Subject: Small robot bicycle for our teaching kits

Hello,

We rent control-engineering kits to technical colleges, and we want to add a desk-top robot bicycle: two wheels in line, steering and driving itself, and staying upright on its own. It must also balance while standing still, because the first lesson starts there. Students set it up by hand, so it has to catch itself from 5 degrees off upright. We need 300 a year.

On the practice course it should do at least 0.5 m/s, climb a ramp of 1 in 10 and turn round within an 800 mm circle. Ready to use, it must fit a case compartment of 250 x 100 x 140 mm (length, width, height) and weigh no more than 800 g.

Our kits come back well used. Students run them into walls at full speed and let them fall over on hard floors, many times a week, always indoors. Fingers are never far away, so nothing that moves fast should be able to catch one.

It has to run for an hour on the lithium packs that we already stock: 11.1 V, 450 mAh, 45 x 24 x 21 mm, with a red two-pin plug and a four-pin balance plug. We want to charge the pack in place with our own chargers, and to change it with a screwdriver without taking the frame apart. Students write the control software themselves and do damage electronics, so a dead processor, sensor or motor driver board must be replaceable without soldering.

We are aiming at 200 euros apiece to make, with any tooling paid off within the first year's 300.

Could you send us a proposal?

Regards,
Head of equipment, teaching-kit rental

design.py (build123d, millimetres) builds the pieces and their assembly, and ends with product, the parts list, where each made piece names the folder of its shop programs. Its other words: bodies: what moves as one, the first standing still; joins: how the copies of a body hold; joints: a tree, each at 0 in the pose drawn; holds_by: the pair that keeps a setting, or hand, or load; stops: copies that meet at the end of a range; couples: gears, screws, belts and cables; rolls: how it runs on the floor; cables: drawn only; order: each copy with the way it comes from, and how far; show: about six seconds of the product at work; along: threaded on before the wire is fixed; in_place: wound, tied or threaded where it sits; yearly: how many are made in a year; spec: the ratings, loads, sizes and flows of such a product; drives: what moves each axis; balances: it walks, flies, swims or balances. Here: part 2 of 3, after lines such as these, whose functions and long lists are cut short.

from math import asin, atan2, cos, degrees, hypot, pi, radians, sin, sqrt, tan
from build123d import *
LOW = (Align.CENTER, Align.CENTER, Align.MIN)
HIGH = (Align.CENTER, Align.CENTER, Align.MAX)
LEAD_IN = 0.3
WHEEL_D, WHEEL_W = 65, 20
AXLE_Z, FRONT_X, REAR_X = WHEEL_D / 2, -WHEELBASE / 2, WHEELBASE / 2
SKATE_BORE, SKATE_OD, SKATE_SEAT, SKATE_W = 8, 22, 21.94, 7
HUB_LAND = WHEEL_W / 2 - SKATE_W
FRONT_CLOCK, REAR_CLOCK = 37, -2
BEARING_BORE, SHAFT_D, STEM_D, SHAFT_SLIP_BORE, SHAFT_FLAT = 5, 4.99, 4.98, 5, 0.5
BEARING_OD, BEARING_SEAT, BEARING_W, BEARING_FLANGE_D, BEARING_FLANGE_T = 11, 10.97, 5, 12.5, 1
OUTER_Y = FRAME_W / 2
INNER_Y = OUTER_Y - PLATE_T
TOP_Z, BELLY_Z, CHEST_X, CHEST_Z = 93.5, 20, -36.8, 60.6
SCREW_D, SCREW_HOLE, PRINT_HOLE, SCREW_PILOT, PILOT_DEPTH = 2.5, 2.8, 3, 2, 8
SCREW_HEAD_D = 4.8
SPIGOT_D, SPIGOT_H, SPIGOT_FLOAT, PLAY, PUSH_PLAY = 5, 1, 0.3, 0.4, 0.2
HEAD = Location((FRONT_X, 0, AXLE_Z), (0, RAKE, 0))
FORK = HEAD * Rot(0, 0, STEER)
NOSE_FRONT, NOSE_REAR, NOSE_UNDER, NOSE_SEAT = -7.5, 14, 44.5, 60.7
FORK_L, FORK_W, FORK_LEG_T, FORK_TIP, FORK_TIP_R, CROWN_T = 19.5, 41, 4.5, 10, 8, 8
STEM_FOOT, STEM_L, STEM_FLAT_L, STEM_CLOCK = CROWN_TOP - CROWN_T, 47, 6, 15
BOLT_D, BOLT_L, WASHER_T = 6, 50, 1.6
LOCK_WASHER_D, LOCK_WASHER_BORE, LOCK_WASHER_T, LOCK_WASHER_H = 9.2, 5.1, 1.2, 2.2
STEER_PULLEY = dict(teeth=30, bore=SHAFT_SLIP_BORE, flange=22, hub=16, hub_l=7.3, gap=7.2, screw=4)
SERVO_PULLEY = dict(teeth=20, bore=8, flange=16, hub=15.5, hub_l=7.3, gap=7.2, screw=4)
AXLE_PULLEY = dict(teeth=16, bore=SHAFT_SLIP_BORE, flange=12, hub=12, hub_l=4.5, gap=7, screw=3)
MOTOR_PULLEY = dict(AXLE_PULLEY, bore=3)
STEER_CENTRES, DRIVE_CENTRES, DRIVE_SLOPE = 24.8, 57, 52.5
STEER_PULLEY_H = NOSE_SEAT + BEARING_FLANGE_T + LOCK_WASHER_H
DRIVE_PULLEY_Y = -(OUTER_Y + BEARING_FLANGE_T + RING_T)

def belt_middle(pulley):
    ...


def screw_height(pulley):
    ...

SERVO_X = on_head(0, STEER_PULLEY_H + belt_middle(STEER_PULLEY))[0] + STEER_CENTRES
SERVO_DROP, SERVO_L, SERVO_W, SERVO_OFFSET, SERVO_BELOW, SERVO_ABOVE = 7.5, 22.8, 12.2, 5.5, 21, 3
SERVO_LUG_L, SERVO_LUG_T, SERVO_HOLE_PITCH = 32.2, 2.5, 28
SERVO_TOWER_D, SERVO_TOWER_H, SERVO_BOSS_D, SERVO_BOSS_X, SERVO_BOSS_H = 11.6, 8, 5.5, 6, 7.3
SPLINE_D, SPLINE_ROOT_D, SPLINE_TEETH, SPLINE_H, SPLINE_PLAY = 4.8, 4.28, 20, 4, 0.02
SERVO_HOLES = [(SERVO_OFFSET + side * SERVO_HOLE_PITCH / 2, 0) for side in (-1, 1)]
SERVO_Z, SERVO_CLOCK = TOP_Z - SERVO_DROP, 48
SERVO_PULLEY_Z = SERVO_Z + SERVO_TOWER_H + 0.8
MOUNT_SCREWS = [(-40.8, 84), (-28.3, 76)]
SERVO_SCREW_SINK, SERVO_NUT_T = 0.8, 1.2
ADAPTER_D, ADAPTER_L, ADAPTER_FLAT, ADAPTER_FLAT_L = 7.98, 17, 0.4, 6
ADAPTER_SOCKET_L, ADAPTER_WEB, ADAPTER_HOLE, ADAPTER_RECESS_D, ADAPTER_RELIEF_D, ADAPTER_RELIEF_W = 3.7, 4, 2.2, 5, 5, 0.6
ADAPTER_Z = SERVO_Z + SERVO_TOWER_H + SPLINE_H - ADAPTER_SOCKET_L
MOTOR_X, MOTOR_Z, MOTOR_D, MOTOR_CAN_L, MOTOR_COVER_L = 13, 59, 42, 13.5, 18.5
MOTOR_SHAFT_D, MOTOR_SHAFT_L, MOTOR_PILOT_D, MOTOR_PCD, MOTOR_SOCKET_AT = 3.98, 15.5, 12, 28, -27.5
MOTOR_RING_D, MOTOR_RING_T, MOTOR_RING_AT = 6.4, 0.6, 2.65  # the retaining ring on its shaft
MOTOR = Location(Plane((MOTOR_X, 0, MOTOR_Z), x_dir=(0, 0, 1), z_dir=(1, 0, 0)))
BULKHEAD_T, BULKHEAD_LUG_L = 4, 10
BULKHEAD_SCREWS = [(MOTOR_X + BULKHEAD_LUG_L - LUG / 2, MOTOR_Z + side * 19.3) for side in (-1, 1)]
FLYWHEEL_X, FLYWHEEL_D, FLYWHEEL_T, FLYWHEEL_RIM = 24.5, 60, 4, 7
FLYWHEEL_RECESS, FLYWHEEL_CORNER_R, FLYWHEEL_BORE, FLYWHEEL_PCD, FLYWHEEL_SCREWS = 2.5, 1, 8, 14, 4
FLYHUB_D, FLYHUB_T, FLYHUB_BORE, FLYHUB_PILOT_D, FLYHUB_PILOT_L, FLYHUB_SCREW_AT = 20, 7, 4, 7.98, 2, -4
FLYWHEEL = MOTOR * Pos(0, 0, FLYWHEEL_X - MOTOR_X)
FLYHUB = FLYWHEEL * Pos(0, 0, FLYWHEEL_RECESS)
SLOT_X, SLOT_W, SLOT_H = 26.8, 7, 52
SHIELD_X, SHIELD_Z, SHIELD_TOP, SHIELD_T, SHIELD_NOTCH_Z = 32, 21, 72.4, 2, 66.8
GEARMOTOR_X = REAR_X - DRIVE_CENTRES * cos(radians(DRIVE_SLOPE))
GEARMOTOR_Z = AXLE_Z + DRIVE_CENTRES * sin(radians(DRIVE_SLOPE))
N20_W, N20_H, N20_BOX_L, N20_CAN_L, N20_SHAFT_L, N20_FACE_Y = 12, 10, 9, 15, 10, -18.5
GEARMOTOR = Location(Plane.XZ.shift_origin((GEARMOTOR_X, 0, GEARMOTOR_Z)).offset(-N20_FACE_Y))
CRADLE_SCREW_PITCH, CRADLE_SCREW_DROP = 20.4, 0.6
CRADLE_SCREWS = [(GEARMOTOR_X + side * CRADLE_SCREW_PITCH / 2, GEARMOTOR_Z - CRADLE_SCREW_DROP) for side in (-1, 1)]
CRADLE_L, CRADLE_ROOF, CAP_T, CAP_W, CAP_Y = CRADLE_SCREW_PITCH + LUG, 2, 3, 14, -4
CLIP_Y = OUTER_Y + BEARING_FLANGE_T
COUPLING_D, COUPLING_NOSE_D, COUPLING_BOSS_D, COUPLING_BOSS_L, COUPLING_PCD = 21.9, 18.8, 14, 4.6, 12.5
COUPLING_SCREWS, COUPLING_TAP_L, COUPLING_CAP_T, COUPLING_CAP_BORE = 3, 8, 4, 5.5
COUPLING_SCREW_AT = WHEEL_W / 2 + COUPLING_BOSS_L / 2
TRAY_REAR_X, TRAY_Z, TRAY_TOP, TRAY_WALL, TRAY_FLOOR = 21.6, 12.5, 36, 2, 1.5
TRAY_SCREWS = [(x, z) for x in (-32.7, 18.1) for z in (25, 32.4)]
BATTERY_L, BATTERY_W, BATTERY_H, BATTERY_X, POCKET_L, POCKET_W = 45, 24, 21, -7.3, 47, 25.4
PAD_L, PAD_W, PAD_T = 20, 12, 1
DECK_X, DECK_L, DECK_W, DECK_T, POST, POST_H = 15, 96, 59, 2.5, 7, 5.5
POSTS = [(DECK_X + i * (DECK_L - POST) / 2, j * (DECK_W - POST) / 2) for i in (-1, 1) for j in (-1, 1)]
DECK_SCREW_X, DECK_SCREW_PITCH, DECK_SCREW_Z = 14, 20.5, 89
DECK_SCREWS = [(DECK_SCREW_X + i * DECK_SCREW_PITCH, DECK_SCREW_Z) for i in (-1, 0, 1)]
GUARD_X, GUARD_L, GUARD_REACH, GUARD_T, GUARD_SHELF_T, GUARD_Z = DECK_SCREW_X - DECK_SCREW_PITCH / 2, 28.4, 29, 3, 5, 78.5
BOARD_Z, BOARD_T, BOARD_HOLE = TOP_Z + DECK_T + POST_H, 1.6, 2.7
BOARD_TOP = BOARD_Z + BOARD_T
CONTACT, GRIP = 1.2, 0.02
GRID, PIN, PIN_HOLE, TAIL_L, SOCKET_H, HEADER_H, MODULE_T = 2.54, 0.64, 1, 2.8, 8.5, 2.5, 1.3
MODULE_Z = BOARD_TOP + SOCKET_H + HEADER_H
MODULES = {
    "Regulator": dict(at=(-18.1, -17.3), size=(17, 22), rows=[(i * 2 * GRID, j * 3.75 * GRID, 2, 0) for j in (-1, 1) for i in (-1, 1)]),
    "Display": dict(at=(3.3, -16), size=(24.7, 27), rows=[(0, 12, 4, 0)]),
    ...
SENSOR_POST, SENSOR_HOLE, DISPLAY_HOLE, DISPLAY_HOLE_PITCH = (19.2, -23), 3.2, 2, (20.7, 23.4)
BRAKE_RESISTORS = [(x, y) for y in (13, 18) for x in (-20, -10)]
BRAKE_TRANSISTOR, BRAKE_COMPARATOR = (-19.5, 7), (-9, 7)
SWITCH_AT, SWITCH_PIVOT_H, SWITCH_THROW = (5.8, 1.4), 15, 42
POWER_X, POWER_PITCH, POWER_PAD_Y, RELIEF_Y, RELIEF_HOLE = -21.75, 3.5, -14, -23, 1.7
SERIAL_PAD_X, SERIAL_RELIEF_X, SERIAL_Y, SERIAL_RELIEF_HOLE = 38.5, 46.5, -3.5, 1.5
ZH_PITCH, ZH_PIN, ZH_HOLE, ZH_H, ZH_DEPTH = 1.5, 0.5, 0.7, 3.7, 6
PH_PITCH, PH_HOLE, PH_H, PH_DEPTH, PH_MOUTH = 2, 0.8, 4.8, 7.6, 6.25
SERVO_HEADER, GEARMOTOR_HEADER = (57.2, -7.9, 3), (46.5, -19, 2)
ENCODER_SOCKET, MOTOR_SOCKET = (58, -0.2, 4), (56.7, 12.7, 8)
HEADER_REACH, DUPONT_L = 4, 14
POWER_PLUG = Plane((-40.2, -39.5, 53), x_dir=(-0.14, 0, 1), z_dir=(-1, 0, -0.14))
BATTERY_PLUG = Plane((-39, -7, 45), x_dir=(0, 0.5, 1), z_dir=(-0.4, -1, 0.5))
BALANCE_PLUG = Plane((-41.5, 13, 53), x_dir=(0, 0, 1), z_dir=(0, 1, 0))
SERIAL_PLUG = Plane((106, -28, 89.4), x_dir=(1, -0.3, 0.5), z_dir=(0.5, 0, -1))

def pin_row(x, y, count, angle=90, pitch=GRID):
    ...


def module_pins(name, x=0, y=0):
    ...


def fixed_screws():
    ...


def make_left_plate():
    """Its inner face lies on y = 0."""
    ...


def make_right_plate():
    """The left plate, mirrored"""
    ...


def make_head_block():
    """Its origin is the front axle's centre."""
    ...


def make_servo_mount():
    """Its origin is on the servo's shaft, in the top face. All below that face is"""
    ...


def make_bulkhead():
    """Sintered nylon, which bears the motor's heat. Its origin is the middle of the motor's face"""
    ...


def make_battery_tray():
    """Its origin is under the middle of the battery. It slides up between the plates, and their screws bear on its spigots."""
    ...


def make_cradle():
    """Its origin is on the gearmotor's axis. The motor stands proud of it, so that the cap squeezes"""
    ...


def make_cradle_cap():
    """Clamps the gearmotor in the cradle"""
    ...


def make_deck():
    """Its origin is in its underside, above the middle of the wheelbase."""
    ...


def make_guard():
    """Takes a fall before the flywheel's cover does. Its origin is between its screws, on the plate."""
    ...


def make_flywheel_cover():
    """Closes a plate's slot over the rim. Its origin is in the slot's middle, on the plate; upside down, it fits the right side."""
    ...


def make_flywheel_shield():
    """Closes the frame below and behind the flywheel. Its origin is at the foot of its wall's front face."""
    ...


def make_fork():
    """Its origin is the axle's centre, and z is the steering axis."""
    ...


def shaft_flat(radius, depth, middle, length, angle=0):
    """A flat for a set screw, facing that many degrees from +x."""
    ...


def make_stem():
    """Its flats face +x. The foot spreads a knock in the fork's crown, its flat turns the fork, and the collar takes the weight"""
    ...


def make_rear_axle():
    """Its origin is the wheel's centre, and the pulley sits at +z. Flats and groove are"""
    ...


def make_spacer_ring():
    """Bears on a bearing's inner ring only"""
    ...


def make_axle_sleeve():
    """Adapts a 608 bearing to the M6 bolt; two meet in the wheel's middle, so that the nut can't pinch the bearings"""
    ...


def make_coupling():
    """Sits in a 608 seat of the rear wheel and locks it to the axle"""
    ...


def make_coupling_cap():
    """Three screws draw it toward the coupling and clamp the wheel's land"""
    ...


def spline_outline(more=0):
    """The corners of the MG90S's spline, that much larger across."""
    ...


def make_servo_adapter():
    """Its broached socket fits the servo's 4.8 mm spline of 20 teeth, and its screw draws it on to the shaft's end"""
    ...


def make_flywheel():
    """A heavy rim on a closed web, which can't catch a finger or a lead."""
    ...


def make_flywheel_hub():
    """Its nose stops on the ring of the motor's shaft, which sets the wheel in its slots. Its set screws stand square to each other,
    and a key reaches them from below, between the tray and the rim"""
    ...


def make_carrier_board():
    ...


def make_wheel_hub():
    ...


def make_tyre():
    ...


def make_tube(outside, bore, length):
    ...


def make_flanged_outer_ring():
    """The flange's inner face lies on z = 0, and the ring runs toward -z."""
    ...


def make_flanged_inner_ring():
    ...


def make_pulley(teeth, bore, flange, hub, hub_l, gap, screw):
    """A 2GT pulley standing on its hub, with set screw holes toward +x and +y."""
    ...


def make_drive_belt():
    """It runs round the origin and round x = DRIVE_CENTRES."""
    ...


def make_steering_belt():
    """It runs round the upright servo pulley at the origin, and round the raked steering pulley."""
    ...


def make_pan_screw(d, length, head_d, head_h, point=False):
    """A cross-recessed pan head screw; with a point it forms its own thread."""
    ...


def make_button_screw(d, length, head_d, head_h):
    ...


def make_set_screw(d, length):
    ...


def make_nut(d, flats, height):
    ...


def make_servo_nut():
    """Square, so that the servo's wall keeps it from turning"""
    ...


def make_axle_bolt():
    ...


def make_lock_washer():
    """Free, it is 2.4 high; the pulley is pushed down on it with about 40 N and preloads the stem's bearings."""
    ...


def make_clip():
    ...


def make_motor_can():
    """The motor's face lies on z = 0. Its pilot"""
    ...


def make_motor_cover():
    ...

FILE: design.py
def make_motor_stator():
    """Twelve wound teeth on the bearing tube"""
    with BuildPart() as stator:
        with BuildSketch(Plane.XY.offset(-9.5)):
            Circle(15.3)
            Circle(14, mode=Mode.SUBTRACT)
            with PolarLocations(14.5, 12, start_angle=15):
                Rectangle(3, 1.6, mode=Mode.SUBTRACT)
            with PolarLocations(10.7, 12):
                Rectangle(7.6, 2.4)
            Circle(7.5)
            Circle(5, mode=Mode.SUBTRACT)
        extrude(amount=3, both=True)
        with Locations((0, 0, -9.5)), PolarLocations(11, 12):
            Box(5, 4, 8)
    return stator.part


def make_motor_rotor():
    """Shaft, magnet cup and encoder disc"""
    with BuildPart() as rotor:
        with Locations((0, 0, -6)):
            Cylinder(19, 10.5, align=HIGH)
            Cylinder(15.8, 9.05, align=HIGH, mode=Mode.SUBTRACT)
        with Locations((0, 0, MOTOR_SHAFT_L)):
            Cylinder(MOTOR_SHAFT_D / 2, MOTOR_SHAFT_L + 22, align=HIGH)
        chamfer(rotor.edges().sort_by(Axis.Z)[-1], LEAD_IN)
        with Locations((0, 0, -21)):
            Cylinder(10, 0.5)
        with Locations((0, 0, MOTOR_RING_AT)):
            Cylinder(MOTOR_RING_D / 2, MOTOR_RING_T, align=HIGH)
        shaft_flat(MOTOR_SHAFT_D / 2, SHAFT_FLAT, MOTOR_SHAFT_L - 5, 12)
    return rotor.part


def make_motor_board():
    """The built-in driver: three power chips, control chip, capacitors and the encoder's pick-up"""
    back = MOTOR_SOCKET_AT + ZH_H / 2
    with BuildPart() as board:
        with Locations((0, 0, back)):
            Cylinder(MOTOR_D / 2 - 1.2, 1.2, align=LOW)
            with PolarLocations(13, 3, start_angle=135, angular_range=135):
                Box(4, 5, 1.6, align=HIGH)
            with Locations((2, 9)):
                Box(6, 6, 1.2, align=HIGH)
            with Locations((5, -10), (0, -3)):
                Cylinder(2.5, 4.5, align=HIGH)
            with Locations((-9, 0)):
                Box(5, 6, 3.8, align=LOW)
    return board.part


def make_servo_case():
    with BuildPart() as case:
        with Locations((SERVO_OFFSET, 0, -SERVO_BELOW)):
            Box(SERVO_L, SERVO_W, SERVO_BELOW + SERVO_ABOVE, align=LOW)
        fillet(case.edges().filter_by(Axis.Z), 0.8)
        with Locations((SERVO_OFFSET, 0, 0)):
            Box(SERVO_LUG_L, SERVO_W - 2, SERVO_LUG_T, align=HIGH)
        with Locations(*SERVO_HOLES):
            Hole(1.1)
        Cylinder(SERVO_TOWER_D / 2, SERVO_TOWER_H, align=LOW)
        with BuildSketch():
            SlotCenterPoint((SERVO_BOSS_X / 2, 0), (SERVO_BOSS_X, 0), SERVO_BOSS_D)
        extrude(amount=SERVO_BOSS_H)
        with Locations((0, 0, SERVO_TOWER_H)):
            Hole(SPLINE_D / 2 + 0.03, depth=6)
        with Locations((0, 0, SERVO_ABOVE)):
            Cylinder(4.6, 2.1, mode=Mode.SUBTRACT)
    return case.part


def make_servo_output():
    """Output gear and splined shaft"""
    with BuildPart() as output:
        with Locations((0, 0, SERVO_ABOVE)):
            Cylinder(4.5, 2)
            Cylinder(SPLINE_D / 2 + 0.01, SERVO_TOWER_H - SERVO_ABOVE, align=LOW)
        with BuildSketch(Plane.XY.offset(SERVO_TOWER_H)):
            Polygon(*spline_outline(), align=None)
        extrude(amount=SPLINE_H)
        with Locations((0, 0, SERVO_TOWER_H + SPLINE_H)):
            Hole(1, depth=5.5)
    return output.part


def make_gearbox():
    """The N20's face lies on z = 0: three brass plates on two pillars, with the gears between them."""
    with BuildPart() as box:
        with Locations((0, 0, 0), (0, 0, -4), (0, 0, 1 - N20_BOX_L)):
            Box(N20_W, N20_H, 1, align=HIGH)
        with Locations((4.5, 3), (-4.5, -3)):
            Cylinder(1.1, N20_BOX_L, align=HIGH)
        with Locations((-3, 1.6, -1.4), (3, -1.6, -1.4), (-2.6, 1.4, -5.4), (2.8, -1.6, -5.4)):
            Cylinder(2.4, 2.6, align=HIGH)
        Cylinder(2, 0.7, align=LOW)
        with Locations((0, 0, -1)):
            Cylinder(2.05, 1.1, align=HIGH, mode=Mode.SUBTRACT)
        with Locations((0, 0, 0.7)):
            Hole(1.52, depth=5.7)
        with GridLocations(9, 0, 2, 1):
            Hole(0.8, depth=1)
    return box.part


def make_gearmotor_shaft():
    with BuildPart() as shaft:
        with Locations((0, 0, -5)):
            Cylinder(1.5, N20_SHAFT_L + 5, align=LOW)
        with Locations((0, 0, -1.05)):
            Cylinder(2, 1, align=HIGH)
        shaft_flat(1.5, SHAFT_FLAT, N20_SHAFT_L, 16)
    return shaft.part


def make_gearmotor_can():
    with BuildPart() as can:
        with BuildSketch(Plane.XY.offset(-N20_BOX_L)):
            Circle(N20_W / 2)
            Rectangle(N20_W, N20_H, mode=Mode.INTERSECT)
        extrude(amount=-N20_CAN_L)
    return can.part


def make_gearmotor_encoder():
    """Board with two Hall sensors and the magnet disc"""
    with BuildPart() as encoder:
        with Locations((0, 0, -N20_BOX_L - N20_CAN_L)):
            with Locations((0, 3.5)):
                Box(N20_W, N20_H + 7, 1.2, align=HIGH)
            Cylinder(0.5, 3, align=HIGH)
            with Locations((0, 0, -2.6)):
                Cylinder(4.5, 2.2, align=HIGH)
            with Locations((3, -3), (-3, -3)):
                Box(3, 2, 2.2, align=HIGH)
    return encoder.part


def make_block(length, width, height, radius):
    with BuildPart() as block:
        Box(length, width, height, align=LOW)
        fillet(block.edges().filter_by(Axis.Z), radius)
    return block.part


def make_battery():
    with BuildPart() as battery:
        Box(BATTERY_L, BATTERY_W, BATTERY_H, align=LOW)
        fillet(battery.edges(), 2)
    return battery.part


# ---------------------------------------------------------------- bought electric parts

def zh_width(count):
    return (count + 1) * ZH_PITCH


def make_zh_socket(count, tails=False):
    """JST ZH side-entry socket. Its origin is under its row of pins, and its mouth faces +x."""
    with BuildPart() as socket:
        with Locations((ZH_DEPTH / 2 - 1, 0, 0)):
            Box(ZH_DEPTH, zh_width(count), ZH_H, align=LOW)
        with Locations((ZH_DEPTH - 3, 0, ZH_H / 2)):
            Box(4, zh_width(count) - 1.2, ZH_H - 1.2, mode=Mode.SUBTRACT)
        if tails:
            with Locations(*pin_row(0, 0, count, pitch=ZH_PITCH)):
                Cylinder(ZH_PIN / 2 + 0.05, TAIL_L, align=HIGH)
    return socket.part


def make_zh_plug(count):
    """It has the origin of its socket."""
    with BuildPart() as plug:
        with Locations((ZH_DEPTH - 3, 0, ZH_H / 2)):
            Box(4, zh_width(count) - 1.2 + GRIP, ZH_H - 1.2 + GRIP)
        with Locations((ZH_DEPTH - 0.5, 0, ZH_H / 2)):
            Box(1, zh_width(count), ZH_H - 0.8)
    return plug.part


def ph_width(count):
    return (count - 1) * PH_PITCH + 3.9


def make_ph_socket(count):
    """JST PH side-entry socket. Its origin is under its row of pins, and its mouth faces +x."""
    with BuildPart() as socket:
        with Locations((PH_MOUTH - PH_DEPTH / 2, 0, 0)):
            Box(PH_DEPTH, ph_width(count), PH_H, align=LOW)
        with Locations((PH_MOUTH - 2.4, 0, PH_H / 2)):
            Box(4.8, ph_width(count) - 1.2, PH_H - 1.2, mode=Mode.SUBTRACT)
        with Locations(*pin_row(0, 0, count, pitch=PH_PITCH)):
            Cylinder(PH_HOLE / 2 - 0.05, TAIL_L, align=HIGH)
    return socket.part


def make_ph_plug(count):
    """It has the origin of its socket."""
    with BuildPart() as plug:
        with Locations((PH_MOUTH - 2.4, 0, PH_H / 2)):
            Box(4.8, ph_width(count) - 1.2 + GRIP, PH_H - 1.2 + GRIP)
        with Locations((PH_MOUTH + 1, 0, PH_H / 2)):
            Box(2, ph_width(count) - 0.1, PH_H - 0.3)
    return plug.part


def make_socket(count):
    """A 2.54 mm socket strip along x, standing on the board."""
    with BuildPart() as socket:
        Box(count * GRID, GRID, SOCKET_H, align=LOW)
        with GridLocations(GRID, 0, count, 1):
            Box(CONTACT, CONTACT, SOCKET_H, align=LOW, mode=Mode.SUBTRACT)
    return socket.part


def make_contacts(count):
    """The contacts of a socket strip, with their solder tails."""
    with BuildPart() as contacts:
        with GridLocations(GRID, 0, count, 1):
            Box(CONTACT, CONTACT, SOCKET_H - 1, align=LOW)
            Box(PIN, PIN, TAIL_L, align=HIGH)
            with Locations((0, 0, SOCKET_H)):
                Box(PIN - GRIP, PIN - GRIP, 6.5, align=HIGH, mode=Mode.SUBTRACT)
    return contacts.part


def make_angle_header(count):
    """2.54 mm pins that stand in the board at the origin and point to +x."""
    with BuildPart() as header:
        with Locations((HEADER_REACH - GRID / 2, 0, 0)):
            Box(GRID, count * GRID, GRID, align=LOW)
        with Locations((0, 0, GRID / 2)), GridLocations(0, GRID, 1, count):
            Box(PIN, PIN, TAIL_L + GRID / 2, align=HIGH)
            with Locations((HEADER_REACH / 2 + 3 - PIN / 4, 0, 0)):
                Box(HEADER_REACH + 6 + PIN / 2, PIN, PIN)
    return header.part


def make_dupont_plug(count):
    """It has the origin of its header."""
    with BuildPart() as plug:
        with Locations((HEADER_REACH + DUPONT_L / 2, 0, GRID / 2)):
            Box(DUPONT_L, count * GRID, GRID)
        with GridLocations(0, GRID, 1, count):
            with Locations((HEADER_REACH, 0, GRID / 2)):
                Box(13, PIN - GRIP, PIN - GRIP, mode=Mode.SUBTRACT)
            with Locations((HEADER_REACH + 6, 0, GRID)):
                Box(5, 1.5, 0.6, mode=Mode.SUBTRACT)
    return plug.part


def make_power_plug():
    """JST RCY receptacle; the wires enter at z = 0."""
    with BuildPart() as plug:
        Box(6.6, 4.2, 19.5, align=LOW)
        with Locations((0, 0, 19.5)):
            Box(5.4, 3, 9, align=HIGH, mode=Mode.SUBTRACT)
        with GridLocations(6.6, 0, 2, 1):
            Box(1, 4.2, 2, align=LOW)
    return plug.part


def make_battery_plug():
    """JST RCY plug; the wires enter at z = 0."""
    with BuildPart() as plug:
        Box(6.6, 4.2, 5, align=LOW)
        Box(5.3, 2.9, 13.5, align=LOW)
        with Locations((0, 0, 13.5)), GridLocations(2.5, 0, 2, 1):
            Box(1.1, 1.1, 6, align=HIGH, mode=Mode.SUBTRACT)
    return plug.part


def make_balance_plug():
    """JST XH plug of four poles, as 3S balance chargers take it; the wires enter at z = 0"""
    with BuildPart() as plug:
        Box(10.7, 4.1, 7.5, align=LOW)
        Box(12.3, 4.1, 1, align=LOW)
        with Locations((0, 2.35, 0)), GridLocations(7.5, 0, 2, 1):
            Box(0.8, 0.6, 6, align=LOW)
        with Locations((0, 0, 7.5)), GridLocations(2.5, 0, 4, 1):
            Box(1.1, 1.1, 5.5, align=HIGH, mode=Mode.SUBTRACT)
    return plug.part


def make_serial_plug():
    """JST PH plug of four poles; the wires enter at z = 0."""
    with BuildPart() as plug:
        Box(8.6, 4.5, 6.85, align=LOW)
        Box(9.8, 4.5, 0.8, align=LOW)
        with Locations((0, 0, 6.85)), GridLocations(2, 0, 4, 1):
            Box(1, 1, 5, align=HIGH, mode=Mode.SUBTRACT)
    return plug.part


def make_switch_body():
    with BuildPart() as body:
        Box(8.2, 5.2, 9.5, align=LOW)
        Cylinder(2, SWITCH_PIVOT_H + 1, align=LOW)
        with GridLocations(GRID, 0, 3, 1):
            Box(PIN, PIN, TAIL_L, align=HIGH)
        with Locations((0, 0, SWITCH_PIVOT_H)):
            Sphere(1.53, mode=Mode.SUBTRACT)
        # The gate that ends the lever's throw
        with BuildSketch(Plane.XZ.shift_origin((0, 0, SWITCH_PIVOT_H))):
            reach = 3 * tan(radians(SWITCH_THROW))
            foot = 0.65 / sin(radians(SWITCH_THROW))
            Polygon((0, -foot), (reach, 3 - foot), (-reach, 3 - foot), align=None)
        extrude(amount=0.7, both=True, mode=Mode.SUBTRACT)
    return body.part


def make_switch_lever():
    with BuildPart() as lever:
        Sphere(1.5)
        Cylinder(0.65, 8.5, align=LOW)
        fillet(lever.edges().sort_by(Axis.Z)[-1], 0.5)
    return lever.part


def boxes(rows):
    """Components on a module: (x, y, length, width, height) each."""
    for x, y, length, width, height in rows:
        with Locations((x, y, MODULE_T)):
            Box(length, width, height, align=LOW)


# What stands on each module, as (x, y, length, width, height): chips, metal parts, capacitors and jumpers
CHIPS = {
    "Regulator": [(-0.2, -7, 3.6, 2.4, 1.8), (6, 3.5, 3, 4, 1.7), (-4, 5, 4, 5, 1.6)],
    "Display": [(0, 0.3, 24, 17, 1.5), (0, -9.3, 24, 2.2, 0.8), (1, -11.1, 6, 1.4, 1.6)],
    "Sensor": [(1.5, 0, 4, 4, 0.9), (7.5, 0.5, 3, 1.6, 1.2)],
    "Driver": [(0.3, -1, 7.8, 5.6, 1.4)],
    "Booster": [(0.2, -4, 3.4, 5, 3.6), (6, -4.5, 4.5, 2.6, 1.6)],
    "Radio": [(0, 0, 5, 5, 0.9)],
    "Core": [(0.5, 0, 7, 7, 1.4), (-13.5, 0, 3.2, 8, 2.4)],
}
METAL = {
    "Regulator": [(1.2, 1.5, 6.5, 6.5, 2.2), (-5.5, -2.5, 3, 3, 1.3), (4.5, -5.5, 1.6, 3, 0.9)],
    "Display": [],
    "Sensor": [(x, -5.5, 0.8, 1.6, 0.6) for x in (1.8, 3.3, 4.8)],
    "Driver": [(0.3 + 0.65 * k, y, 0.3, 1, 0.7) for k in range(-5, 6) for y in (-4.4, 2.4)],
    "Booster": [(-6.5, -3.3, 7.5, 9.5, 4.8), (-11.8, 5.5, 1.5, 1.5, 7)],
    "Radio": [(-5.5, 3, 3.2, 2.5, 0.8)],
    "Core": [(-8.5, 0, 3.8, 10.5, 3.8), (23.5, 0, 5.6, 7.5, 2.6), (13.5, 3.8, 5, 3.4, 2.4)],
}
AMBER = {
    "Regulator": [(1.5, 6.8, 3.2, 1.6, 1.6)],
    "Display": [(1, -12.9, 11.5, 2.2, 1.2)],
    "Sensor": [(-0.8, -5.3, 3.2, 1.6, 1.6)],
    "Driver": [(-6, 3.6, 2.6, 3.2, 1.6)],
    "Booster": [(x, 5.6, 2.9, 5, 3.6) for x in (3.2, 6.5, 9.8)],
    "Radio": [(-4.5, -3, 1.6, 0.8, 0.8)],
    "Core": [(13.5, -2.5, 7.6, 5.1, 2.5), *[(14.8, y, 5, 2.4, 7.5) for y in (-3.8, -1.2)]],
}


def module_drop(name):
    """The display has no spacer strip under it."""
    return HEADER_H if name == "Display" else 0


def make_module_board(name):
    with BuildPart() as board:
        Box(*MODULES[name]["size"], MODULE_T, align=LOW)
        with Locations(*module_pins(name)):
            Box(PIN, PIN, MODULE_T, align=LOW, mode=Mode.SUBTRACT)
        if name == "Sensor":
            x, y, _ = Vector(SENSOR_POST) - Vector(MODULES[name]["at"])
            with Locations((x, y), (-x, y)):
                Hole(SENSOR_HOLE / 2)
        if name == "Display":
            with GridLocations(*DISPLAY_HOLE_PITCH, 2, 2):
                Hole(DISPLAY_HOLE / 2)
    return board.part


def make_module_chips(name):
    """The chips on top, and the spacer strips of the pins below."""
    with BuildPart() as chips:
        boxes(CHIPS[name])
        if not module_drop(name):
            for x, y, count, angle in MODULES[name]["rows"]:
                with Locations(Location((x, y, 0), angle)):
                    Box(count * GRID, GRID, HEADER_H, align=HIGH)
            with Locations(*module_pins(name)):
                Box(PIN, PIN, HEADER_H, align=HIGH, mode=Mode.SUBTRACT)
    return chips.part


def make_module_pins(name):
    """The pins with their solder joints, and the coils, crystals and sockets."""
    with BuildPart() as pins:
        boxes(METAL[name])
        with Locations((0, 0, MODULE_T)), Locations(*module_pins(name)):
            Cone(0.9, 0.3, 1.3, align=LOW)
            Box(PIN, PIN, MODULE_T + HEADER_H - module_drop(name) + 6, align=HIGH)
    return pins.part


def make_module_capacitors(name):
    """The tantalum capacitors; on the display its ribbon, and on the core board its jumpers."""
    with BuildPart() as capacitors:
        boxes(AMBER[name])
        if name == "Display":  # the ribbon folds round the board's edge
            with Locations((AMBER[name][0][0], -MODULES[name]["size"][1] / 2 - 0.25, MODULE_T)):
                Box(AMBER[name][0][2], 0.5, MODULE_T + 0.4, align=HIGH)
        if name == "Core":  # the notch in the top of each jumper
            x, y, _, _, height = AMBER[name][-1]
            with Locations((x, y, MODULE_T + height)):
                Box(1.2, 4 * GRID, 1.6, align=HIGH, mode=Mode.SUBTRACT)
    return capacitors.part


# ---------------------------------------------------------------- places

def across(x, y, z, side):
    """At that point, with z pointing out of the left (-1) or right (1) side."""
    return Location((x, y, z), (-90 * side, 0, 0))


def set_screws(place, pulley, shaft_r, flat, length):
    """The first bears on the shaft's flat, the second on its round."""
    return [place * Rot(0, 0, angle) * Pos(tip + length, 0, screw_height(pulley)) * Rot(0, 90, 0) for angle, tip in ((0, shaft_r - flat), (90, shaft_r))]


def module_place(name):
    return Pos(*MODULES[name]["at"], MODULE_Z - module_drop(name))


def socket_places(pins):
    return [(name, Location((module["at"][0] + dx, module["at"][1] + dy, BOARD_TOP), angle))
            for name, module in MODULES.items() for dx, dy, count, angle in module["rows"] if count == pins]


FRONT_WHEEL = FORK * across(0, 0, 0, -1) * Rot(0, 0, FRONT_CLOCK)
REAR_AXLE = across(REAR_X, 0, AXLE_Z, -1) * Rot(0, 0, -75)
REAR_WHEEL = across(REAR_X, 0, AXLE_Z, -1) * Rot(0, 0, REAR_CLOCK)
COUPLING = REAR_AXLE * Rot(180, 0, 0)
STEM = FORK * Pos(0, 0, STEM_FOOT) * Rot(0, 0, STEM_CLOCK - 90)
STEM_PULLEY = STEM * Pos(0, 0, STEER_PULLEY_H - STEM_FOOT)
SERVO = Pos(SERVO_X, 0, SERVO_Z)
SERVO_HUB = Pos(SERVO_X, 0, SERVO_PULLEY_Z) * Rot(0, 0, SERVO_CLOCK - 90)
ADAPTER = SERVO_HUB * Pos(0, 0, ADAPTER_Z - SERVO_PULLEY_Z)
AXLE_HUB = REAR_AXLE * Pos(0, 0, -DRIVE_PULLEY_Y)
MOTOR_HUB = GEARMOTOR * Pos(0, 0, N20_FACE_Y - DRIVE_PULLEY_Y) * Rot(0, 0, 225)
BEARING_SEATS = [HEAD * Pos(0, 0, NOSE_SEAT), HEAD * Pos(0, 0, NOSE_UNDER) * Rot(180, 0, 0)] + [across(REAR_X, side * OUTER_Y, AXLE_Z, side) for side in (-1, 1)]
SKATE_SEATS = [FRONT_WHEEL * Pos(0, 0, z) for z in (HUB_LAND, -WHEEL_W / 2)]
CAP = Pos(GEARMOTOR_X, CAP_Y, GEARMOTOR_Z - N20_H / 2)
MOTOR_JACK = MOTOR * Pos(MOTOR_D / 2 - ZH_DEPTH + 1.5, 0, MOTOR_SOCKET_AT + ZH_H / 2) * Rot(180, 0, 0)
ENCODER_JACK = GEARMOTOR * Pos(0, 7, -N20_BOX_L - N20_CAN_L - 1.2) * Rot(0, 0, 90) * Rot(180, 0, 0)
BATTERY_Z = TRAY_Z + TRAY_FLOOR + PAD_T
FRAME_SCREWS = [point for point in fixed_screws() + MOUNT_SCREWS + CRADLE_SCREWS if point not in DECK_SCREWS[:2] + BULKHEAD_SCREWS]


def on_board(x, y, *_):
    return Pos(x, y, BOARD_TOP)


if __name__ == "__main__":
    frame_screw, cap_screw, guard_screw = (make_pan_screw(SCREW_D, length, SCREW_HEAD_D, 2.07, point=True) for length in (8, 10, 12))
    screw_m2, screw_m3 = make_pan_screw(2, 12, 4, 1.6), make_pan_screw(3, 8, 5.6, 2.4)
    adapter_screw, nylon_screw = make_pan_screw(2, 8, 4, 1.6), make_pan_screw(3, 6, 5.6, 2.4)
    flywheel_screw, coupling_screw = make_pan_screw(SCREW_D, 6, 5, 2.1), make_pan_screw(SCREW_D, 10, 5, 2.1)
    board_screw, board_nut, servo_nut = make_button_screw(SCREW_D, 12, 4.7, 1.4), make_nut(SCREW_D, 5, 2), make_servo_nut()
    set_m3, set_m3_long, set_m4 = make_set_screw(3, 3), make_set_screw(3, 5), make_set_screw(4, 4)
    guard, hub, tyre, sleeve = make_guard(), make_wheel_hub(), make_tyre(), make_axle_sleeve()
    cover, brake_resistor = make_flywheel_cover(), make_block(6.3, 3.2, 0.6, 0.1)
    outer_ring, inner_ring = make_flanged_outer_ring(), make_flanged_inner_ring()
    skate_outer, skate_inner = make_tube(SKATE_OD, 12.9, SKATE_W), make_tube(12.5, SKATE_BORE, SKATE_W)
    washer = make_tube(12, 6.4, WASHER_T)
    sockets, contacts = ({count: make(count) for count in (2, 4, 8, 20)} for make in (make_socket, make_contacts))

    assembly = Compound(children=[
        Pos(0, -INNER_Y, 0) * make_left_plate(),  # Left plate-1
        Pos(0, INNER_Y, 0) * make_right_plate(),  # Right plate-1
        Pos(FRONT_X, 0, AXLE_Z) * make_head_block(),  # Head block-1
        Pos(SERVO_X, 0, TOP_Z) * make_servo_mount(),  # Servo mount-1
        Pos(MOTOR_X, 0, MOTOR_Z) * make_bulkhead(),  # Bulkhead-1
        Pos(BATTERY_X, 0, TRAY_Z) * make_battery_tray(),  # Battery tray-1
        Pos(GEARMOTOR_X, 0, GEARMOTOR_Z) * make_cradle(),  # Cradle-1
        CAP * make_cradle_cap(),  # Cradle cap-1
        Pos(0, 0, TOP_Z) * make_deck(),  # Deck-1
        Pos(SHIELD_X, 0, SHIELD_Z) * make_flywheel_shield(),  # Flywheel shield-1
        *[Location((SLOT_X, side * OUTER_Y, MOTOR_Z), (90 + 90 * side, 0, 0)) * cover for side in (-1, 1)],  # Flywheel cover
        *[Location((GUARD_X, side * OUTER_Y, DECK_SCREW_Z), 90 + 90 * side) * guard for side in (-1, 1)],  # Guard
        *[across(x, side * OUTER_Y, z, side) * Rot(0, 0, 17 * k) * frame_screw for side in (-1, 1) for k, (x, z) in enumerate(FRAME_SCREWS)],  # Frame screw
        *[across(x, side * OUTER_Y, z, side) * Rot(0, 0, 17 * k) * frame_screw for side in (-1, 1) for k, (x, z) in enumerate(TRAY_SCREWS)],  # Tray screw
        *[across(x, side * (OUTER_Y + GUARD_T), z, side) * guard_screw for side in (-1, 1) for x, z in DECK_SCREWS[:2]],  # Guard screw
        *[across(x, side * (OUTER_Y + GUARD_T), z, side) * guard_screw for side in (-1, 1) for x, z in BULKHEAD_SCREWS],  # Cover screw
        *[CAP * Pos(side * CRADLE_SCREW_PITCH / 2, 0, -CAP_T) * Rot(180, 0, 0) * cap_screw for side in (-1, 1)],  # Cap screw
        *[seat * outer_ring for seat in BEARING_SEATS],  # Flanged bearing outer
        *[seat * Pos(0, 0, BEARING_FLANGE_T - BEARING_W) * inner_ring for seat in BEARING_SEATS],  # Flanged bearing inner
        BEARING_SEATS[2] * Pos(0, 0, BEARING_FLANGE_T) * make_spacer_ring(),  # Spacer ring-1

        FORK * make_fork(),  # Fork-1
        STEM * make_stem(),  # Stem-1
        STEM_PULLEY * Pos(0, 0, -LOCK_WASHER_H) * Rot(0, 0, 30) * make_lock_washer(),  # Lock washer-1
        STEM_PULLEY * make_pulley(**STEER_PULLEY),  # Steering pulley-1
        *[place * set_m4 for place in set_screws(STEM_PULLEY, STEER_PULLEY, STEM_D / 2, SHAFT_FLAT, 4)],  # Set screw M4
        FORK * across(0, FORK_W / 2 + WASHER_T, 0, 1) * make_axle_bolt(),  # Axle bolt-1
        *[FORK * across(0, side * FORK_W / 2, 0, side) * washer for side in (-1, 1)],  # Axle washer
        FORK * across(0, -FORK_W / 2 - WASHER_T, 0, -1) * Rot(0, 0, 35) * make_nut(BOLT_D, 10, 5.2),  # Axle nut-1
        *[FORK * across(0, 0, 0, side) * sleeve for side in (-1, 1)],  # Axle sleeve
        *[seat * skate_outer for seat in SKATE_SEATS],  # Wheel bearing outer
        *[seat * skate_inner for seat in SKATE_SEATS],  # Wheel bearing inner
        *[place * hub for place in (FRONT_WHEEL, REAR_WHEEL)],  # Wheel hub
        *[place * tyre for place in (FRONT_WHEEL, REAR_WHEEL)],  # Tyre

        SERVO * make_servo_case(),  # Servo case-1
        SERVO_HUB * Pos(0, 0, SERVO_Z - SERVO_PULLEY_Z) * make_servo_output(),  # Servo output-1
        *[SERVO * Pos(x, y, SERVO_DROP - SERVO_SCREW_SINK) * screw_m2 for x, y in SERVO_HOLES],  # Servo screw
        *[SERVO * Pos(x, y, -SERVO_LUG_T) * Rot(180, 0, 0) * servo_nut for x, y in SERVO_HOLES],  # Servo nut
        ADAPTER * make_servo_adapter(),  # Servo adapter-1
        ADAPTER * Pos(0, 0, ADAPTER_SOCKET_L + ADAPTER_WEB) * adapter_screw,  # Adapter screw-1
        SERVO_HUB * make_pulley(**SERVO_PULLEY),  # Servo pulley-1
        *[place * set_m4 for place in set_screws(SERVO_HUB, SERVO_PULLEY, ADAPTER_D / 2, ADAPTER_FLAT, 4)],  # Set screw M4
        Pos(SERVO_X, 0, SERVO_PULLEY_Z + belt_middle(SERVO_PULLEY)) * make_steering_belt(),  # Steering belt-1

        MOTOR * make_motor_can(),  # Motor can-1
        MOTOR * make_motor_cover(),  # Motor cover-1
        MOTOR * make_motor_stator(),  # Motor stator-1
        MOTOR * make_motor_rotor(),  # Motor rotor-1
        MOTOR * make_motor_board(),  # Motor board-1
        MOTOR_JACK * make_zh_socket(8),  # Motor jack-1
        *[MOTOR * Rot(0, 0, 120 * k) * Pos(MOTOR_PCD / 2, 0, BULKHEAD_T) * screw_m3 for k in range(3)],  # Motor screw
        FLYWHEEL * make_flywheel(),  # Flywheel-1
        FLYHUB * make_flywheel_hub(),  # Flywheel hub-1
        *[FLYWHEEL * Rot(0, 0, 45 + 90 * k) * Pos(FLYWHEEL_PCD / 2, 0, FLYWHEEL_T) * flywheel_screw for k in range(FLYWHEEL_SCREWS)],  # Flywheel screw
        *[FLYHUB * Rot(0, 0, angle) * Pos(MOTOR_SHAFT_D / 2 - flat + 5, 0, FLYHUB_SCREW_AT) * Rot(0, 90, 0) * set_m3_long for angle, flat in ((0, SHAFT_FLAT), (90, 0))],  # Hub set screw

        GEARMOTOR * make_gearbox(),  # Gearbox-1
        GEARMOTOR * make_gearmotor_can(),  # Gearmotor can-1
        GEARMOTOR * make_gearmotor_encoder(),  # Gearmotor encoder-1
        ENCODER_JACK * make_zh_socket(6),  # Gearmotor jack-1
        MOTOR_HUB * Pos(0, 0, DRIVE_PULLEY_Y - N20_FACE_Y) * make_gearmotor_shaft(),  # Gearmotor shaft-1
        MOTOR_HUB * make_pulley(**MOTOR_PULLEY),  # Motor pulley-1
        AXLE_HUB * make_pulley(**AXLE_PULLEY),  # Axle pulley-1
        *[place * set_m3 for place in set_screws(MOTOR_HUB, MOTOR_PULLEY, 1.5, SHAFT_FLAT, 3)],  # Set screw M3
        *[place * set_m3 for place in set_screws(AXLE_HUB, AXLE_PULLEY, SHAFT_D / 2, SHAFT_FLAT, 3)],  # Set screw M3
        across(GEARMOTOR_X, DRIVE_PULLEY_Y - belt_middle(AXLE_PULLEY), GEARMOTOR_Z, -1) * Rot(0, 0, -DRIVE_SLOPE) * make_drive_belt(),  # Drive belt-1
        REAR_AXLE * make_rear_axle(),  # Rear axle-1
        across(REAR_X, CLIP_Y, AXLE_Z, 1) * Rot(0, 0, 180) * make_clip(),  # Axle clip-1
        COUPLING * make_coupling(),  # Coupling-1
        COUPLING * Pos(0, 0, -HUB_LAND - COUPLING_CAP_T) * make_coupling_cap(),  # Coupling cap-1
        *[COUPLING * Rot(0, 0, 60 + 120 * k) * Pos(COUPLING_PCD / 2, 0, -HUB_LAND - COUPLING_CAP_T) * Rot(180, 0, 0) * coupling_screw for k in range(COUPLING_SCREWS)],  # Coupling screw
        COUPLING * Pos(SHAFT_D / 2 - SHAFT_FLAT + 5, 0, COUPLING_SCREW_AT) * Rot(0, 90, 0) * set_m3_long,  # Hub set screw-3

        Pos(BATTERY_X, 0, BATTERY_Z - PAD_T) * make_block(PAD_L, PAD_W, PAD_T, 2),  # Battery pad-1
        Pos(BATTERY_X, 0, BATTERY_Z) * make_battery(),  # Battery-1

        Pos(0, 0, BOARD_Z) * make_carrier_board(),  # Carrier board-1
        *[on_board(x, y) * brake_resistor for x, y in BRAKE_RESISTORS],  # Brake resistor
        on_board(*BRAKE_TRANSISTOR) * make_block(10, 6.6, 2.3, 0.2),  # Brake transistor-1
        on_board(*BRAKE_COMPARATOR) * make_block(6, 5, 1.7, 0.2),  # Brake comparator-1
        *[Pos(x, y, TOP_Z) * Rot(180, 0, 0) * board_screw for x, y in POSTS],  # Board screw
        *[on_board(x, y) * Rot(0, 0, 90) * board_nut for x, y in POSTS],  # Board nut
        *[place * sockets[2] for _, place in socket_places(2)],  # Socket 2
        *[place * sockets[4] for _, place in socket_places(4)],  # Socket 4
        *[place * sockets[8] for _, place in socket_places(8)],  # Socket 8
        *[place * sockets[20] for _, place in socket_places(20)],  # Socket 20
        *[place * contacts[2] for _, place in socket_places(2)],  # Contacts 2
        *[place * contacts[4] for _, place in socket_places(4)],  # Contacts 4
        *[place * contacts[8] for _, place in socket_places(8)],  # Contacts 8
        *[place * contacts[20] for _, place in socket_places(20)],  # Contacts 20
        on_board(*SWITCH_AT) * make_switch_body(),  # Switch body-1
        on_board(*SWITCH_AT) * Pos(0, 0, SWITCH_PIVOT_H) * Rot(0, -SWITCH_THROW, 0) * make_switch_lever(),  # Switch lever-1
        on_board(*SERVO_HEADER) * make_angle_header(3),  # Servo header-1
        on_board(*SERVO_HEADER) * make_dupont_plug(3),  # Servo plug-1
        on_board(*GEARMOTOR_HEADER) * make_angle_header(2),  # Gearmotor header-1
        on_board(*GEARMOTOR_HEADER) * make_dupont_plug(2),  # Gearmotor plug-1
        on_board(*ENCODER_SOCKET) * make_zh_socket(4, tails=True),  # Encoder socket-1
        on_board(*ENCODER_SOCKET) * make_zh_plug(4),  # Plug ZH4-1
        on_board(*MOTOR_SOCKET) * make_ph_socket(8),  # Motor socket-1
        on_board(*MOTOR_SOCKET) * make_ph_plug(8),  # Plug PH8-1
        MOTOR_JACK * make_zh_plug(8),  # Plug ZH8-1
        ENCODER_JACK * make_zh_plug(6),  # Plug ZH6-1
        on_board(*SENSOR_POST) * make_nut(3, 5.5, SOCKET_H + HEADER_H),  # Sensor post-1
        Pos(*SENSOR_POST, BOARD_Z) * Rot(180, 0, 0) * nylon_screw,  # Nylon screw-1
        Pos(*SENSOR_POST, MODULE_Z + MODULE_T) * nylon_screw,  # Nylon screw-2
        Location(POWER_PLUG) * make_power_plug(),  # Power plug-1
        Location(BATTERY_PLUG) * make_battery_plug(),  # Battery plug-1
        Location(BALANCE_PLUG) * make_balance_plug(),  # Balance plug-1
        Location(SERIAL_PLUG) * make_serial_plug(),  # Serial plug-1

        module_place("Regulator") * make_module_board("Regulator"),  # Regulator board-1
        module_place("Regulator") * make_module_chips("Regulator"),  # Regulator chips-1
        module_place("Regulator") * make_module_pins("Regulator"),  # Regulator pins-1
        module_place("Regulator") * make_module_capacitors("Regulator"),  # Regulator capacitors-1
        module_place("Display") * make_module_board("Display"),  # Display board-1
        module_place("Display") * make_module_chips("Display"),  # Display chips-1
        module_place("Display") * make_module_pins("Display"),  # Display pins-1
        module_place("Display") * make_module_capacitors("Display"),  # Display ribbon-1
        module_place("Sensor") * make_module_board("Sensor"),  # Sensor board-1
        module_place("Sensor") * make_module_chips("Sensor"),  # Sensor chips-1
        module_place("Sensor") * make_module_pins("Sensor"),  # Sensor pins-1
        module_place("Sensor") * make_module_capacitors("Sensor"),  # Sensor capacitors-1
        module_place("Driver") * make_module_board("Driver"),  # Driver board-1
        module_place("Driver") * make_module_chips("Driver"),  # Driver chips-1
        module_place("Driver") * make_module_pins("Driver"),  # Driver pins-1
        module_place("Driver") * make_module_capacitors("Driver"),  # Driver capacitors-1
        module_place("Booster") * make_module_board("Booster"),  # Booster board-1
        module_place("Booster") * make_module_chips("Booster"),  # Booster chips-1
        module_place("Booster") * make_module_pins("Booster"),  # Booster pins-1
        module_place("Booster") * make_module_capacitors("Booster"),  # Booster capacitors-1
        module_place("Radio") * make_module_board("Radio"),  # Radio board-1
        module_place("Radio") * make_module_chips("Radio"),  # Radio chips-1
        module_place("Radio") * make_module_pins("Radio"),  # Radio pins-1
        module_place("Radio") * make_module_capacitors("Radio"),  # Radio capacitors-1
        module_place("Core") * make_module_board("Core"),  # Core board-1
        module_place("Core") * make_module_chips("Core"),  # Core chips-1
        module_place("Core") * make_module_pins("Core"),  # Core pins-1
        module_place("Core") * make_module_capacitors("Core"),  # Core jumpers-1
    ])


# ---------------------------------------------------------------- the product

def copies(name, first, last=None):
    """copies("Pin", 3): Pin-1 to Pin-3; copies("Pin", 2, 3): Pin-2 and Pin-3."""
    return [f"{name}-{k}" for k in (range(first, last + 1) if last else range(1, first + 1))]


def way(place, x=0, y=0, z=1):
    """A direction of that place, in the product."""
    return list((place * Pos(x, y, z)).position - place.position)


def put(names, direction, travel=30):
    return {"put": names if isinstance(names, list) else [names], "from": list(direction), "travel": travel}


def lower_in(member):
    """Down beside the right plate, and then across on to its spigots."""
    return {"put": [member], "path": [[0, -SPIGOT_H - PLAY, 0], [0, 0, 40]]}


def put_set_screws(names, place, angles=(0, 90)):
    return [put(name, way(place * Rot(0, 0, angle), 1, 0, 0), 12) for name, angle in zip(names, angles)]


def lead(colours, d, stations):
    """Wires side by side. A station is (middle, direction, step from wire to wire)."""
    return [{"d": d, "finish": f"{colour} plastic",
             "through": [["frame", list(Vector(at) + Vector(step) * (k - (len(colours) - 1) / 2)), list(Vector(heading).normalized())] for at, heading, step in stations]}
            for k, colour in enumerate(colours)]


def tail_loop(y_from, y_to, mouth_x, mouth_z, reach, step):
    """From between deck and board, round the tail, into a plug that faces the rear."""
    low, middle = mouth_z - 2 * LOOP_R, (y_from + y_to) / 2
    return [((DECK_X + DECK_L / 2, y_from, LANE_Z), (1, 0, -0.15), step), ((reach - LOOP_R, middle, low), (1, 0, 0), step),
            ((reach, y_to, low + LOOP_R), UP, step), ((reach - LOOP_R, y_to, mouth_z), FRONT, step), ((mouth_x, y_to, mouth_z), FRONT, step)]


def bought(name, finish, material, grams, **more):
    return {"bought": name, "finish": finish, "material": material, "grams": grams, **more}


def tapped(d, pitch, start, end):
    return {"male": False, "d": d, "pitch": pitch, "from": list(start), "to": list(end)}


def pulley_entry(pulley, grams):
    screw, z = pulley["screw"], screw_height(pulley)
    holes = [tapped(screw, {3: 0.5, 4: 0.7}[screw], (x * pulley["hub"] / 2, y * pulley["hub"] / 2, z), (x * pulley["bore"] / 2, y * pulley["bore"] / 2, z)) for x, y in ((1, 0), (0, 1))]
    return bought(f"2GT pulley {pulley['teeth']} teeth, bore {pulley['bore']:.0f}, for a 6 mm belt", "polished aluminium", "aluminium", grams, threads=holes)


def module_pieces(name):
    return [f"{name} {part}" for part in ("board", "chips", "pins", {"Display": "ribbon", "Core": "jumpers"}.get(name, "capacitors"))]


def module_copies(name):
    return [f"{piece}-1" for piece in module_pieces(name)]


UP, DOWN, FRONT, REAR, LEFT, RIGHT = (0, 0, 1), (0, 0, -1), (-1, 0, 0), (1, 0, 0), (0, -1, 0), (0, 1, 0)
LANE_Z, LOOP_R = TOP_Z + DECK_T + 2.2, 7
PRINTED = ["Left plate", "Right plate", "Head block", "Servo mount", "Bulkhead", "Battery tray", "Cradle", "Cradle cap", "Deck", "Guard", "Flywheel cover", "Flywheel shield", "Fork"]
MACHINED = {
    "Stem": ("alloy steel 42CrMo4", "steel"), "Rear axle": ("stainless steel 303", "stainless steel"),
    "Spacer ring": ("stainless steel 303", "stainless steel"), "Servo adapter": ("aluminium 6061-T6", "aluminium"),
    "Axle sleeve": ("aluminium 6061-T6", "aluminium"), "Coupling": ("aluminium 6061-T6", "aluminium"),
    "Coupling cap": ("aluminium 6061-T6", "aluminium"), "Flywheel hub": ("aluminium 6061-T6", "aluminium"),
    "Flywheel": ("stainless steel 304", "stainless steel"), "Carrier board": ("FR4", "black plastic"),
}
MODULE_KINDS = {
    "Regulator": ("MP1584 step-down module 5 V 3 A", "#2f8f6b plastic"),
    "Display": ("0.96 inch OLED module, I2C, 3.3 V", "#c9ccd0 plastic"),
    "Sensor": ("GY-521 six-axis attitude sensor module, 5 V", "#3565b0 plastic"),
    "Driver": ("TB6612FNG two-channel motor driver module 15 V 1.2 A", "#d2404c plastic"),
    "Booster": ("step-up module 24 V 2 A, two pins a pole", "#22262b plastic"),
    "Radio": ("JDY-31 Bluetooth serial module 3.3 V", "#2f8f6b plastic"),
    "Core": ("STM32F103C8T6 core board module, 5 V", "#3565b0 plastic"),
}
MODULE_PARTS = [(None, "FR4"), ("#15171c plastic", "PBT-GF30"), ("tin", "brass C260"), ("#e0ac1c plastic", "PBT-GF30")]
BALANCE_MOTOR = "brushless motor 24H, 12-24 V 1.5 A, 6100 rpm, with driver and 100-line encoder"
GEARMOTOR_NAME = "N20 gear motor 12 V 0.75 A, 150:1, 200 rpm, with Hall encoder"
SERVO_NAME, WHEEL_NAME, SWITCH_NAME = "MG90S servo 5 V 0.2 N m", "skate wheel 65 x 20", "toggle switch SMTS-102, 3 A"
FLANGED = "flanged ball bearing F685ZZ 5x11x5"
MOTOR_PARTS = [f"Motor {part}-1" for part in ("can", "cover", "stator", "rotor", "board", "jack")]
GEARMOTOR_PARTS = ["Gearbox-1", "Gearmotor can-1", "Gearmotor encoder-1", "Gearmotor jack-1", "Gearmotor shaft-1"]
SIDE_SCREWS = len(FRAME_SCREWS)
SOCKETS = [(f"Socket {count}-{k}", f"Contacts {count}-{k}", name) for count in (2, 4, 8, 20) for k, (name, _) in enumerate(socket_places(count), 1)]
HEADERS = ["Servo header-1", "Gearmotor header-1", "Encoder socket-1", "Motor socket-1"]
BRAKE = [*copies("Brake resistor", 4), "Brake transistor-1", "Brake comparator-1"]
PLUGGED = [("Servo plug-1", "Servo header-1"), ("Gearmotor plug-1", "Gearmotor header-1"), ("Plug ZH4-1", "Encoder socket-1"), ("Plug PH8-1", "Motor socket-1")]
STEM_WAY, FORK_RIGHT = way(HEAD), way(FORK, 0, 1, 0)
STEM_DOWN, FORK_LEFT = way(HEAD, 0, 0, -1), way(FORK, 0, -1, 0)
BATTERY_TOP, DUPONT_Z, ZH_Z = BATTERY_Z + BATTERY_H, BOARD_TOP + GRID / 2, BOARD_TOP + ZH_H / 2
MOTOR_MOUTH, ENCODER_MOUTH = ((jack * Pos(ZH_DEPTH, 0, ZH_H / 2)).position for jack in (MOTOR_JACK, ENCODER_JACK))
FLAT, ZH_STEP, GRID_STEP, POWER_STEP = (0, 1.25, 0), (0, ZH_PITCH, 0), (0, GRID, 0), (POWER_PITCH, 0, 0)
BOW_R, SERIAL_BOW_R = (POWER_PAD_Y - RELIEF_Y) / 2, (SERIAL_RELIEF_X - SERIAL_PAD_X) / 2

product = {
    "name": "Self-balancing bicycle robot",
    "yearly": 300,
    "pieces": {
        **{name: {"folder": name.lower().replace(" ", "_"), "material": "PA12" if name == "Bulkhead" else "resin", "finish": "#e9e7e0 plastic"} for name in PRINTED},
        **{name: {"folder": name.lower().replace(" ", "_"), "material": material, "finish": finish} for name, (material, finish) in MACHINED.items()},
        "Frame screw": {"bought": "TAPPING 2.5x8"}, "Tray screw": {"bought": "TAPPING 2.5x8"},
        "Cap screw": {"bought": "TAPPING 2.5x10"}, "Guard screw": {"bought": "TAPPING 2.5x12"}, "Cover screw": {"bought": "TAPPING 2.5x12"},
        "Servo screw": {"bought": "ISO7045 M2x12"}, "Adapter screw": {"bought": "ISO7045 M2x8"},
        "Servo nut": bought("square nut DIN 562 M2", "zinc steel", "steel", 0.12, threads=[tapped(2, 0.4, (0, 0, 0), (0, 0, SERVO_NUT_T))]),
        "Motor screw": {"bought": "ISO7045 M3x8"}, "Flywheel screw": {"bought": "ISO7045 M2.5x6"}, "Coupling screw": {"bought": "ISO7045 M2.5x10"},
        "Board screw": {"bought": "ISO7380 M2.5x12", "finish": "zinc steel"}, "Board nut": {"bought": "ISO4032 M2.5"},
        "Set screw M3": {"bought": "ISO4026 M3x3", "finish": "blackened steel"}, "Hub set screw": {"bought": "ISO4026 M3x5", "finish": "blackened steel"},
        "Set screw M4": {"bought": "ISO4026 M4x4", "finish": "blackened steel"},
        "Axle bolt": {"bought": "ISO4017 M6x50"}, "Axle washer": {"bought": "ISO7089 M6"}, "Axle nut": {"bought": "ISO4032 M6"},
        "Axle clip": {"bought": "DIN6799 3.2"},
        "Lock washer": bought("split lock washer DIN 127 M5", "zinc steel", "spring steel", 0.4),
        "Wheel bearing outer": {"bought": "BEARING 608", "grams": 8.5}, "Wheel bearing inner": {"bought": "BEARING 608", "grams": 3.5},
        "Flanged bearing outer": bought(FLANGED, "steel", "steel", 1.6), "Flanged bearing inner": bought(FLANGED, "steel", "steel", 0.6),
        "Wheel hub": bought(WHEEL_NAME, "#4c4d55 plastic", "PP", 16), "Tyre": bought(WHEEL_NAME, "clear", "polyurethane", 29),
        "Steering pulley": pulley_entry(STEER_PULLEY, 9.5), "Servo pulley": pulley_entry(SERVO_PULLEY, 4.3),
        "Motor pulley": pulley_entry(MOTOR_PULLEY, 2.7), "Axle pulley": pulley_entry(AXLE_PULLEY, 2.3),
        "Steering belt": bought("toothed belt 100-2GT-6", "black rubber", "rubber", 0.8),
        "Drive belt": bought("toothed belt 146-2GT-6", "black rubber", "rubber", 1.2),
        "Motor can": bought(BALANCE_MOTOR, "zinc steel", "steel", 45,
                            threads=[tapped(3, 0.5, (x, y, 0), (x, y, -3.5)) for x, y, _ in (spot.position for spot in PolarLocations(MOTOR_PCD / 2, 3))]),
        "Motor cover": bought(BALANCE_MOTOR, "black plastic", "PBT", 6), "Motor stator": bought(BALANCE_MOTOR, "copper", "steel", 35),
        "Motor rotor": bought(BALANCE_MOTOR, "steel", "steel", 42), "Motor board": bought(BALANCE_MOTOR, "green plastic", "FR4", 6.5),
        "Motor jack": bought(BALANCE_MOTOR, "white plastic", "PA6", 0.5),
        "Servo case": bought(SERVO_NAME, "black plastic", "ABS", 12),
        "Servo output": bought(SERVO_NAME, "brass", "brass", 1.5, threads=[tapped(2, 0.4, (0, 0, SERVO_TOWER_H + SPLINE_H), (0, 0, SERVO_TOWER_H + SPLINE_H - 5.5))]),
        "Gearbox": bought(GEARMOTOR_NAME, "brass", "brass", 4.5), "Gearmotor can": bought(GEARMOTOR_NAME, "zinc steel", "steel", 8),
        "Gearmotor encoder": bought(GEARMOTOR_NAME, "green plastic", "FR4", 2), "Gearmotor jack": bought(GEARMOTOR_NAME, "white plastic", "PA6", 0.4),
        "Gearmotor shaft": bought(GEARMOTOR_NAME, "steel", "steel", 0.8),
        "Battery": bought("lithium polymer battery 3S 11.1 V 450 mAh, 45 x 24 x 21, with protection board and balance lead", "#1f3f9a plastic", "PVC", 42),
        "Battery pad": bought("double-sided foam tape 20 x 12 x 1", "dark grey foam", "foam", 0.1),
        **{piece: {"bought": kind, "finish": finish or colour, "material": material}
           for name, (kind, colour) in MODULE_KINDS.items() for piece, (finish, material) in zip(module_pieces(name), MODULE_PARTS)},
        **{f"Socket {count}": bought(f"socket strip 2.54 mm, 1 x {count}", "black plastic", "PBT", 0.05 * count) for count in (2, 4, 8, 20)},
        **{f"Contacts {count}": bought(f"socket strip 2.54 mm, 1 x {count}", "tin", "brass C260", 0.03 * count) for count in (2, 4, 8, 20)},
        "Switch body": bought(SWITCH_NAME, "dark grey plastic", "PBT", 1.5), "Switch lever": bought(SWITCH_NAME, "chrome", "brass", 0.2),
        "Brake resistor": bought("chip resistor 2512, 240 ohm, 2 W", "black plastic", "PBT-GF30", 0.04),
        "Brake transistor": bought("MOSFET 60 V, TO-252", "black plastic", "PBT-GF30", 0.35),
        "Brake comparator": bought("comparator with voltage reference, SO-8", "black plastic", "PBT-GF30", 0.08),
        "Servo header": bought("angled pin header 2.54 mm, 1 x 3", "black plastic", "PBT", 0.2),
        "Gearmotor header": bought("angled pin header 2.54 mm, 1 x 2", "black plastic", "PBT", 0.15),
        "Servo plug": bought("servo plug 2.54 mm, 3 poles", "black plastic", "PA6", 0.5),
        "Gearmotor plug": bought("crimp plug 2.54 mm, 2 poles", "black plastic", "PA6", 0.35),
        "Encoder socket": bought("JST ZH socket S4B-ZR", "white plastic", "PA6", 0.2), "Motor socket": bought("JST PH socket S8B-PH-K, 2 A", "white plastic", "PA6", 0.6),
        "Plug PH8": bought("JST PH plug PHR-8, 2 A", "white plastic", "PA6", 0.5),
        **{f"Plug ZH{count}": bought(f"JST ZH plug ZHR-{count}", "white plastic", "PA6", 0.04 * count) for count in (4, 6, 8)},
        "Sensor post": bought("nylon spacer M3 x 11", "white plastic", "PA6", 0.25, threads=[tapped(3, 0.5, (0, 0, 0), (0, 0, SOCKET_H + HEADER_H))]),
        "Nylon screw": bought("nylon pan head screw M3 x 6", "white plastic", "PA6", 0.1, threads=[dict(tapped(3, 0.5, (0, 0, 0), (0, 0, -6)), male=True)]),
        "Power plug": bought("JST RCY plug, male pins, 3 A", "#b5202e plastic", "PA6", 0.7),
        "Battery plug": bought("JST RCY plug, female contacts, 3 A", "#b5202e plastic", "PA6", 0.5),
        "Balance plug": bought("JST XH plug XHP-4", "white plastic", "PA6", 0.4),
        "Serial plug": bought("JST PH plug PHR-4", "white plastic", "PA6", 0.3),
    },
    "bodies": {
        "frame": ["Right plate-1"],
        "fork": ["Fork-1", "Stem-1", "Lock washer-1", "Steering pulley-1", "Axle bolt-1", "Axle washer-1", "Axle washer-2", "Axle nut-1", *copies("Set screw M4", 2),
                 *copies("Axle sleeve", 2), *copies("Wheel bearing inner", 2), *copies("Flanged bearing inner", 2)],
        "front wheel": ["Wheel hub-1", "Tyre-1", *copies("Wheel bearing outer", 2)],
        "servo shaft": ["Servo output-1", "Servo adapter-1", "Adapter screw-1", "Servo pulley-1", *copies("Set screw M4", 3, 4)],
        "flywheel": ["Motor rotor-1", "Flywheel-1", "Flywheel hub-1", *copies("Flywheel screw", FLYWHEEL_SCREWS), *copies("Hub set screw", 2)],
        "gearmotor shaft": ["Gearmotor shaft-1", "Motor pulley-1", *copies("Set screw M3", 2)],
        "rear wheel": ["Wheel hub-2", "Tyre-2", "Rear axle-1", "Axle clip-1", "Axle pulley-1", "Coupling-1", "Coupling cap-1", "Hub set screw-3", "Spacer ring-1",
                       *copies("Coupling screw", COUPLING_SCREWS), *copies("Set screw M3", 3, 4), *copies("Flanged bearing inner", 3, 4)],
        "switch lever": ["Switch lever-1"],
    },
